We supply laboratories with ready-made reagents that light would spoil. We need a light-protecting 2.5 L reagent bottle with a screw cap, for storage and for use under a bottle-top dispenser.

1. Volume: 100,000 a year, each with its cap.
2. It holds 2.5 L, with at least 10% more as headspace.
3. It stands in tray cells 155 mm square, under shelves with 330 mm clear height.
4. Filled with water it weighs no more than 4.2 kg. People lift it by hand, often in wet gloves.
5. The neck takes GL45 dispensers to DIN 168-1: round thread 45 x 4 mm, bore 30 ±0.3 mm, and 24 mm clear below the rim. Their suction tubes reach at most 320 mm below the rim.
6. The cap also fits and seals any other GL45 neck within that bore tolerance.
7. Contents are water, ethanol, dilute acids or bleach. They must keep their strength for a year on a lit shelf, and the user must be able to see the level.
8. Closed by hand with no more than 3 N m, it loses no drop in 24 hours upside down. It opens with no more than 2 N m. Any pressure escapes while the cap is still held.
9. Nothing loose may stay on the rim or fall into the reagent when the cap comes off.
10. It is stored closed at 5 to 40 °C. Bottle and cap are washed between fills at up to 70 °C, the bottle upside down, and must drain.
11. It stands safely on a 10 degree slope, empty or full.
12. Bottles touch on our filling line. A wrap-round label 125 mm high and 0.2 mm thick must not rub.

The designer's answer:

**What has to be settled first**

The neck is given, so the free choices are the material, the shape of the body and the way the cap seals. The mechanical loads are small: about 40 N when lifted and 3 N m at the cap. Light, solvent, hot washing and a bore that varies by 0.6 mm will decide more than strength.

For the body I weigh pigmented polyethylene against coloured glass. Polyethylene is light and survives a fall, but ethanol and oxygen pass slowly through it, and pigment dense enough to stop the light also hides the level. Amber glass absorbs ultraviolet and blue through its whole thickness, yet passes some green and red, so the level shows. Glass it is.

Borosilicate would take the hot wash better, since it expands about a third as much as soda-lime. It also needs a hotter furnace, while soda-lime is what bottle machines run in bulk, and 100,000 a year suits a campaign on one. I take soda-lime and accept a limit on sudden temperature changes.

**Fitting 2.5 litres under the shelf**

A slim body is easier to hold, so I try 120 mm across. With the same wall and neck and the least allowed volume, 2.75 L brimful, it comes to about 360 mm with its cap. That is over the 330 mm shelf, and its base lies beyond the reach of the suction tube. At 140 mm the bottle has 7.5 mm to spare on each side of the tray cell and stands 312.5 mm high with its cap. A square body would use the cell better, but glass blown into corners thins there. I keep it round.

The inside radius is 65.8 mm. The straight part gives π × 65.8² × 217 mm = 2.95 L. Shoulder and neck add about 0.21 L, and the roundings and raised base take back about 0.06 L, so it holds roughly 3.10 L to the brim.

The shoulder slopes at 28 degrees and turns into the wall through a 36 mm radius. A flatter one would save height but drain more slowly when the bottle is washed upside down. The wall is 3.8 mm at the label and the base 5 mm. Empty, the whole product weighs 1.32 kg; with 2.5 kg of water, 3.82 kg, or 37 N.

The base is pushed up 2 mm inside a standing ring, so the bottle rests on a narrow circle and not on a large face that might rock. Upside down, a closed ring would hold a puddle as deep as that recess, so four shallow round grooves, 2.2 mm deep, cross the ring and let it run out. They leave 2.8 mm of glass; a recess of 5 mm would need grooves through the whole base. The heel's 20 mm radius leaves the outer edge of that circle at a radius of about 48 mm. To tip on a 10 degree slope, the centre of mass would have to lie above 48 / tan 10° = 272 mm. The liquid ends near 192 mm, and most of the glass lies below that too.

For the label I sink a panel 0.4 mm into the wall, with about 140 mm of flat height, between two bands at the full 140 mm diameter. Touching bottles meet at the bands, and a 0.2 mm label stays 0.2 mm below them.

**The neck**

The thread is 44.7 mm across on the glass and 45.3 mm in the cap, with a 42 mm root on the neck. It starts 4 mm below the rim and runs for three turns. The rim keeps a flat from radius 16 to 19.8 mm, between a 1 mm rounding at the bore and a 1.2 mm one outside.

Below the thread is a bead 57 mm across and 6 mm high. Tongs hold the hot bottle by it during forming. It also overhangs the 47.5 mm neck by 4.75 mm a side, which gives fingers a hold, as a 140 mm body is too wide for most hands. About 25 mm of neck lies between bead and shoulder; with 15 mm less, the 10 mm left would give a gloved finger no room. One lug, 2.5 mm high, stands on the bead with its top exactly 24 mm below the rim.

**Sealing a bore that varies**

A separate soft liner seals well, but it can stick to the rim or fall in. A plain flat roof pressed on the rim has no loose piece, but depends wholly on the closing torque, and plastic relaxes. I choose a linerless polypropylene cap with two seals moulded in one with its roof. Polypropylene bears the listed reagents and the 70 °C wash.

The main seal is a thin hollow plug. Its crest is 30.5 mm across and sits 2.5 mm below the rim, so it is squeezed 0.25 mm a side in a 30 mm bore, 0.10 mm at 30.3 and 0.40 mm at 29.7. The squeeze doesn't depend on how hard the user turns. I estimate 240 N on the glass, still to be tested. With friction of 0.25 the drag is 240 × 0.25 × 15 mm = 0.9 N m. The plug's wall is 0.8 mm; at 2 mm it would be at least 2.5 times as stiff, and its drag alone would pass 2.2 N m.

The second seal is a lip that lands on the rim's flat at about radius 18.75 mm. It is also the stop. At a closing torque of 2 N m, 1.1 N m remains after the plug's drag; over an effective arm of about 12 mm that presses the lip down with some 92 N. Upside down, the liquid pushes with at most 3 kPa × 707 mm² = 2 N. Ethanol closed in at 5 °C and warmed to 40 °C may add about 50 kPa, or 35 N, well below the lip's fresh load but more than the 30 N or so left once it has relaxed.

The lip stops the cap with its skirt 22 mm below the rim, 2 mm clear of the lug and of any other GL45 neck's limit. Ten millimetres of thread engage, or 2.5 turns. On opening, the plug is free after about 195 degrees, while almost two turns still hold the cap. The lead angle is 1.7 degrees, so friction holds the setting.

**Blowing the glass, moulding the cap**

The bottle is blown in a split mould. The neck ring forms thread, bead and lug, the bottom plate forms the grooves, and the bottle is then annealed. This asks for an even wall, generous radii and a coarse round thread.

The cap is injection moulded, gated in the middle of its roof. Its threaded core unscrews, so the thread must run out at the ceiling, and twelve notches in the open end let a toothed stripper ring keep the cap from turning. The outside has 1 degree of draft, and twelve upright ribs give grip and release along the pull. Plug and lip have undercuts of 0.25 mm, small enough to strip off the core.

Only the cap's relief valve will be bought in. The bottle is rinsed, dried and stood on its base; the cap's seals are checked for flash; the cap is screwed down to 2 N m with a torque-limited chuck; samples are stood upside down.

**Check against the brief**

1. 100,000 a year: met by both processes.
2. Volume: met, about 3.10 L brimful, 24% over 2.5 L.
3. Space: met, 140 mm across and 312.5 mm high.
4. Mass: met, 3.82 kg. Grip in wet gloves: to be tested. There is no handle, only about 25 mm of neck between bead and shoulder.
5. Dispensers: thread and bore met as drawn, and so is the reach: the base is 299 mm below the rim at its centre, within the tubes' 320 mm. The 24 mm clear height isn't assured, as the lug's top lies exactly there and leaves nothing for the glass's tolerance; the lug must sit lower. A central tube leaves a shallow ring of liquid round the raised base unless the bottle is tilted.
6. Other GL45 necks: fit met; sealing to be tested, with 0.10 mm of squeeze a side in the widest bore. At 5 °C the plastic shrinks away by about 15 K × 15 mm × 0.0001 = 0.02 mm, which leaves 0.08 mm.
7. A year on a lit shelf: to be tested. The cap is uncoloured and lets some light and a little vapour through its roof. Visible level: met through the glass, but an opaque label must leave a clear strip.
8. Leakage: to be tested. Closing takes 2 N m, within the limit. Opening: not yet shown. In a 30 mm bore it needs about 2 − 92 × 0.004 / π = 1.9 N m straight after closing, too near the limit of 2 N m for a sum with estimated friction, so it has to be measured. Closed to 2.5 N m, the lip would press with 135 N and opening would miss, at 2.5 − 135 × 0.004 / π = 2.3 N m. A hand can still turn that hard, even if the user is told to close the cap lightly. This stays open: the cap needs a grip that slips when closed beyond 2 N m, or the buyer must say whether a closing limit of 2 N m will do. Once the lip has relaxed I estimate 1.2 N m, also to be tested. In the narrowest bore the plug's drag alone is about 0.9 × 0.40 / 0.25 = 1.4 N m, which brings opening close to its limit. Only 2 − 1.4 = 0.6 N m is left to land the lip, so closing and opening are both to be tested there. The relaxed lip keeps only about 30 N, less than warmed ethanol's 35 N, and the plug must then be shown to seal alone. Venting while held: met.
9. No loose pieces: met by the moulded cap; the relief valve's hold in the roof is to be tested.
10. Storage: missed, as pressure can't escape from a closed bottle; sealing is to be tested, with the leak test at both ends of the range and under the pressure of warmed ethanol and of the oxygen that bleach slowly gives off. Washing: missed if 70 °C water strikes a 20 °C bottle, as this glass takes sudden changes of 30 K at most. The wash must warm and cool it in steps. Draining: met inside, and outside through the grooves in the standing ring, which leave no more than a film under the base. The cap drains inside with its open end down, but the narrow grooves beside its seals may hold drops, and the raised ring on its roof a puddle 0.5 mm deep; both need drying. So the cap misses here: the ring needs gaps, the 0.3 mm deep dimple round the gate a drain channel, and the grooves a draining test. Whether the grooved ring still takes knocks and the 30 K change is to be tested. The bottle has no vent and isn't a pressure vessel, so the cap must be undone one turn before it is warmed above 40 °C. That can be forgotten, and bleach builds pressure even unwarmed: the roof needs a captive relief valve, bought in and proof against the reagents, that opens above 50 kPa but well below what the glass is tested to bear. That upper pressure, the valve's make and its seat beside the gate have still to be worked out. A cap left tight in the heat also takes a set, and the plug may then lose its squeeze in the cold and leave the sealing to the lip.
11. Slope: met against tipping; sliding on a wet surface is to be tested.
12. Label: met, 0.2 mm below the bands, if its ends don't overlap; a double layer would lie flush with them.

**Open points**

The model below doesn't have these changes yet.

- Needed before release: relief valve; gaps in the ring on the cap's roof and a drain channel from its dimple; lower lug; limit on the closing torque, unless the buyer's answer makes it needless.

design.py (build123d, millimetres) builds the pieces and their assembly, and ends with product, the parts list, where each made piece names the folder of its shop programs. Its other words: bodies: what moves as one, the first standing still; joints: a tree, each at 0 in the pose drawn; holds_by: the pair that keeps a setting, or hand, or load; stops: copies that meet at the end of a range; order: each copy with the way it comes from, and how far; show: about six seconds of the product at work; comes_out: pulls right out; yearly: how many are made in a year; spec: the ratings, loads, sizes and flows of such a product; lead: screwed in along its way; fills: oil, gas, sand, potting or vacuum in a vessel, not drawn.

FILE: design.py
"""Amber glass reagent bottle, 2.5 L, with a linerless GL45 screw cap."""
from math import radians, sqrt, tan

from build123d import *


# Neck finish: GL45, DIN 168-1
thread_d, pitch, root_d = 45, 4, 42  # round thread, 44.7 on the neck and 45.3 in the cap; both drawn plain at 45
rim_z = 306  # GL45: 24 clear above the lug
bore_d, mouth_radius = 30, 1  # GL45 bore, 30 +/-0.3, and its rounded edge
thread_length = 3 * pitch
thread_top = rim_z - pitch
thread_bottom = thread_top - thread_length
flank = (thread_d - root_d) / 2

# Transfer bead, and the lug that stands on it
bead_d, bead_top, bead_h, bead_flare = 57, 279.5, 6, 3  # leaves 25 of neck below it for a gloved finger
lug_d, lug_h, lug_x = 3.6, 2.5, -26.5
lug_foot_radius, lug_top_radius = 0.8, 1.5

# Body
body_d = 140
neck_d, neck_foot_d, neck_foot_z, neck_radius = 47.5, 51.5, 248, 7
shoulder_angle, shoulder_radius = 28, 36
panel_depth, panel_bottom, panel_top, panel_ramp = 0.4, 45, 188, 3  # label panel between two contact bands
heel_z, heel_radius, heel_lean = 28, 20, 4
seam_d, seam_z, seam_step, seam_ramp = 138, 20, 0.6, 1.5  # blended, where the mould's bottom plate meets its halves
ring_d, push_up, dome_radius = 88, 2, 100  # standing ring and domed base
groove_count, groove_start, groove_radius = 4, 12, 10  # across the ring: they drain the recess upside down
groove_depth = push_up + 0.2
wall, base_wall = 3.8, 5

# Cap
cap_h, skirt_d, draft = 28, 51, 1
flange_d, flange_h = 54, 2.3
rib_length = 26.4
rib_count, rib_start = 12, 10
rib_foot_d, rib_top_d, rib_sunk = 2, 1.6, 0.1  # the ribs' section
top_ring_d, top_ring_w, top_ring_h = 36, 1.4, 0.5
dimple_d, dimple_depth, gate_d = 6, 0.3, 1.5
roof = 2.5
mouth_d, lead_in = 46.6, 8  # plain lead-in below the GL45 thread
notch_w, notch_length, notch_depth, notch_draft = 2, 3, 1, 3  # in the open end: they hold the cap while its core unscrews

# Seals, moulded with the roof: warmth tightens the plug in the bore, cold the lip on the rim
rim_gap = 3.5  # from the ceiling to the rim; the skirt ends 2 short of a GL45 neck's 24
plug_wall = 0.8  # main seal: a thin hollow plug with a flared end
plug_depth, plug_squeeze = 2.5, 0.25  # its crest: below the rim, and over the bore a side
plug_flare, plug_lead_in, plug_angle = 1.5, 0.8, 20  # above and below the crest
lip_r, lip_flare, lip_wall, lip_land = 18.8, 0.25, 0.9, 0.6  # stop and second seal on the rim's flat, whatever the bore
lip_squeeze = 0.04  # the give of lip, roof and thread at 2 N m
root_radius = 0.4

ceiling = cap_h - roof
cap_z = rim_z + rim_gap - ceiling
open_angle = 360 * (thread_top - cap_z - lead_in) / pitch

body_r, bead_r, root_r, thread_r, bore_r = body_d / 2, bead_d / 2, root_d / 2, thread_d / 2, bore_d / 2
shoulder_z = neck_foot_z - (body_r - neck_foot_d / 2) * tan(radians(shoulder_angle))
room_r = body_r - panel_depth - wall
room_drop = wall * tan(radians(45 - shoulder_angle / 2))  # keeps the wall even over the shoulder
slope = tan(radians(draft))
crest_r, crest_z = bore_r + plug_squeeze, ceiling - rim_gap - plug_depth
plug_tip_r, plug_tip_z = crest_r - plug_lead_in * tan(radians(plug_angle)), crest_z - plug_lead_in
flare_z = crest_z + plug_flare
plug_taper = slope * (ceiling - flare_z)
lip_tip_r, lip_tip_z = lip_r + lip_flare, ceiling - rim_gap - lip_squeeze
on_floor = (Align.CENTER, Align.CENTER, Align.MIN)

# Half sections: each corner is (r, z), or (r, z, radius) where it is rounded
bottle_outside = [
    # base and heel
    (0, push_up), (ring_d / 4, push_up, dome_radius), (ring_d / 2, 0, 15), (seam_d / 2 - heel_lean, 0, heel_radius),
    (seam_d / 2 - seam_step, seam_z - seam_ramp, 5), (seam_d / 2, seam_z, 2), (body_r, heel_z, 100),
    # label panel
    (body_r, panel_bottom - panel_ramp, 15), (body_r - panel_depth, panel_bottom, 15),
    (body_r - panel_depth, panel_top, 15), (body_r, panel_top + panel_ramp, 15),
    # shoulder and neck
    (body_r, shoulder_z, shoulder_radius), (neck_foot_d / 2, neck_foot_z, neck_radius), (neck_d / 2, bead_top - bead_h, 0.8),
    # bead
    (bead_r, bead_top - bead_h + 1, 2.5), (bead_r, bead_top, 1.5), (thread_r, bead_top, 1.5), (root_r, bead_top + bead_flare, 3),
    # thread and rim
    (root_r, thread_bottom - flank, 1), (thread_r, thread_bottom), (thread_r, thread_top), (root_r, thread_top + flank, 1),
    (root_r, rim_z, 1.2),
]
bottle_inside = [
    # bore, throat and shoulder
    (bore_r, rim_z, mouth_radius), (bore_r, bead_top + bead_flare, 30),
    (neck_foot_d / 2 - wall, neck_foot_z - room_drop, neck_radius + wall), (room_r, shoulder_z - room_drop, shoulder_radius - wall),
    # heel and base
    (room_r, heel_z, 50), (room_r - heel_lean, base_wall, heel_radius - wall), (ring_d / 2, base_wall, 10),
    (ring_d / 4, push_up + base_wall, dome_radius), (0, push_up + base_wall),
]
cap_outside = [
    # flange and skirt
    (flange_d / 2, 0), (flange_d / 2 - slope * flange_h, flange_h, 0.5),
    (skirt_d / 2, flange_h, 0.7), (skirt_d / 2 - slope * (cap_h - flange_h), cap_h, 0.5),
    # raised ring
    ((top_ring_d + top_ring_w) / 2, cap_h), (top_ring_d / 2 + top_ring_w / 4, cap_h + top_ring_h),
    (top_ring_d / 2 - top_ring_w / 4, cap_h + top_ring_h), ((top_ring_d - top_ring_w) / 2, cap_h),
    # dimple and gate pip
    (dimple_d / 2, cap_h), (dimple_d / 3, cap_h - dimple_depth), (gate_d / 2 + dimple_depth, cap_h - dimple_depth),
    (gate_d / 2, cap_h + top_ring_h), (0, cap_h + top_ring_h),
]
cap_inside = [
    # plug, inside and outside
    (0, ceiling), (bore_r - plug_wall - plug_taper, ceiling, root_radius), (bore_r - plug_wall, flare_z, 3),
    (crest_r - plug_wall, crest_z), (crest_r - plug_wall + slope * plug_lead_in, plug_tip_z),
    (plug_tip_r, plug_tip_z), (crest_r, crest_z), (bore_r, flare_z, 3), (bore_r + plug_taper, ceiling, root_radius),
    # rim lip
    (lip_r - lip_wall, ceiling, root_radius), (lip_tip_r - lip_land, lip_tip_z, 0.3), (lip_tip_r, lip_tip_z, 0.25), (lip_r, ceiling, root_radius),
    # thread and lead-in
    (thread_r, ceiling, 1), (thread_r, lead_in), (mouth_d / 2, 0),
]


def half_section(corners):
    """A closed outline in the XZ plane with its corners rounded."""
    with BuildSketch(Plane.XZ) as section:
        with BuildLine():
            FilletPolyline([c[:2] for c in corners], radius=[c[2] if len(c) == 3 else 0 for c in corners], close=True)
        make_face()
    return section.sketch


def make_bottle():
    with BuildPart() as bottle:
        revolve(half_section(bottle_outside + bottle_inside), Axis.Z)
        with Locations((lug_x, 0, bead_top)):
            Cylinder(lug_d / 2, 2 * lug_h)
        *foot, top = bottle.edges(Select.LAST).filter_by(GeomType.LINE, reverse=True).sort_by(Axis.Z)
        fillet(foot, lug_foot_radius)
        fillet(top, lug_top_radius)
        with Locations((0, 0, groove_depth - groove_radius)), PolarLocations(groove_start, groove_count, 45):
            Cylinder(groove_radius, body_r - groove_start, rotation=(0, 90, 0), align=on_floor, mode=Mode.SUBTRACT)
    return bottle.part


def make_cap():
    with BuildPart() as rib:
        Cone(rib_foot_d / 2, rib_top_d / 2, rib_length, align=on_floor)
        fillet(rib.edges().sort_by(Axis.Z)[-1], 0.4)
    with BuildPart() as cap:
        revolve(half_section(cap_outside + cap_inside), Axis.Z)
        with Locations((0, 0, flange_h / 2)), PolarLocations(skirt_d / 2 - rib_sunk, rib_count, rib_start):
            add(rib.part, rotation=(0, -draft, 0))
        with BuildSketch(), PolarLocations((mouth_d + flange_d) / 4, rib_count, rib_start):
            Rectangle(notch_w, notch_length)
        extrude(amount=notch_depth, taper=notch_draft, mode=Mode.SUBTRACT)
    return cap.part


if __name__ == "__main__":
    assembly = Compound(children=[
        Location((0, 0, 0)) * make_bottle(),  # Bottle-1
        Location((0, 0, cap_z)) * make_cap(),  # Cap-1
    ])

neck_thread = {"male": True, "d": thread_d, "pitch": pitch, "from": [0, 0, thread_top], "to": [0, 0, thread_bottom]}
# The cap's thread runs out at the ceiling, so that its core unscrews.
cap_thread = {"male": False, "d": thread_d, "pitch": pitch, "from": [0, 0, lead_in], "to": [0, 0, ceiling]}
mouth = [0, 0, rim_z]
cap_grip = [skirt_d / 2, 0, cap_z + cap_h / 2]
neck_grip = [neck_d / 2, 0, (neck_foot_z + bead_top - bead_h) / 2]
seal = ["Cap-1", "Bottle-1"]
lip_free = 360 * lip_squeeze / pitch  # degrees open at which the lip leaves the rim
plug_easing = 360 * (plug_depth - mouth_radius) / pitch  # the crest leaves the straight bore
plug_free = 360 * (plug_depth - mouth_radius + sqrt(mouth_radius**2 - (mouth_radius - plug_squeeze)**2)) / pitch
plug_drag = 900  # N mm: the plug bears on the bore with 240 N
run = [[lip_free, plug_drag], [plug_easing, plug_drag], [plug_free, 20], [open_angle, 10]]

product = {
    "name": "Amber glass reagent bottle, 2.5 L",
    "yearly": 100000,
    "pieces": {
        "Bottle": {"folder": "bottle", "material": "amber glass", "finish": "amber glass", "threads": [neck_thread]},
        "Cap": {"folder": "cap", "material": "PP", "finish": "translucent white plastic", "threads": [cap_thread]},
    },
    "bodies": {"bottle": ["Bottle-1"], "cap": ["Cap-1"]},
    "joints": [{"name": "unscrew", "type": "screw", "on": "bottle", "moves": "cap", "at": mouth, "axis": [0, 0, 1],
                "pitch": pitch, "range": [0, open_angle], "comes_out": True, "holds_by": seal}],
    "stops": [{"joint": "unscrew", "at": 0, "between": seal}],  # the lip on the rim
    "fills": [{"in": "Bottle-1", "of": "water", "litres": 2.5}],
    "order": [{"put": ["Bottle-1"]}, {"put": ["Cap-1"], "path": [[0, 0, pitch * open_angle / 360], [0, 0, 20]], "lead": pitch, "at": mouth}],
    "show": [{"move": {"unscrew": open_angle}, "seconds": 3}, {"move": {"unscrew": 0}, "seconds": 3}],
    "spec": {
        "size": [body_d, body_d, cap_z + cap_h + top_ring_h],
        "grams": 3820,  # filled with water; 1320 empty
        "mates": [["Bottle-1", "GL45 neck"], ["Cap-1", "GL45 cap"]],
        "wetted": ["Bottle-1", "Cap-1"],
        "meets": ["water", "ethanol", "bleach"],
        # Storage and washing. Soda-lime glass: no autoclave, sudden changes of 30 K at most.
        # No pressure vessel: before it is warmed, the cap is undone one turn, which frees both seals.
        "range_c": [0, 80],
        "acts": [
            {"act": "lift", "mate": "bench", "from": 0, "to": 100, "grip": "Bottle-1", "at": neck_grip,
             "by": ["weight"], "curve": [[0, 37], [100, 37]], "source": "worked"},  # full; 13 N when empty
            {"act": "screw cap open", "joint": "unscrew", "from": 0, "to": open_angle, "grip": "Cap-1", "at": cap_grip,
             "hold": "Bottle-1", "by": [seal], "curve": [[0, 1200], *run], "source": "worked"},
            {"act": "screw dispenser on", "mate": "GL45 cap", "from": open_angle, "to": 0, "at": cap_grip, "hold": "Bottle-1",
             "by": ["the dispenser's gasket on the rim"], "curve": [[open_angle, 10], [30, 20], [0, 1000]], "source": "estimated"},
            {"act": "screw dispenser off", "mate": "GL45 cap", "from": 0, "to": open_angle, "at": cap_grip, "hold": "Bottle-1",
             "by": ["the dispenser's gasket on the rim"], "curve": [[0, 500], [30, 20], [open_angle, 10]], "source": "estimated"},
            {"act": "screw cap close", "joint": "unscrew", "from": open_angle, "to": 0, "grip": "Cap-1", "at": cap_grip,
             "hold": "Bottle-1", "by": [seal], "curve": [*run[::-1], [0, 2000]], "source": "worked"},
        ],
    },
}
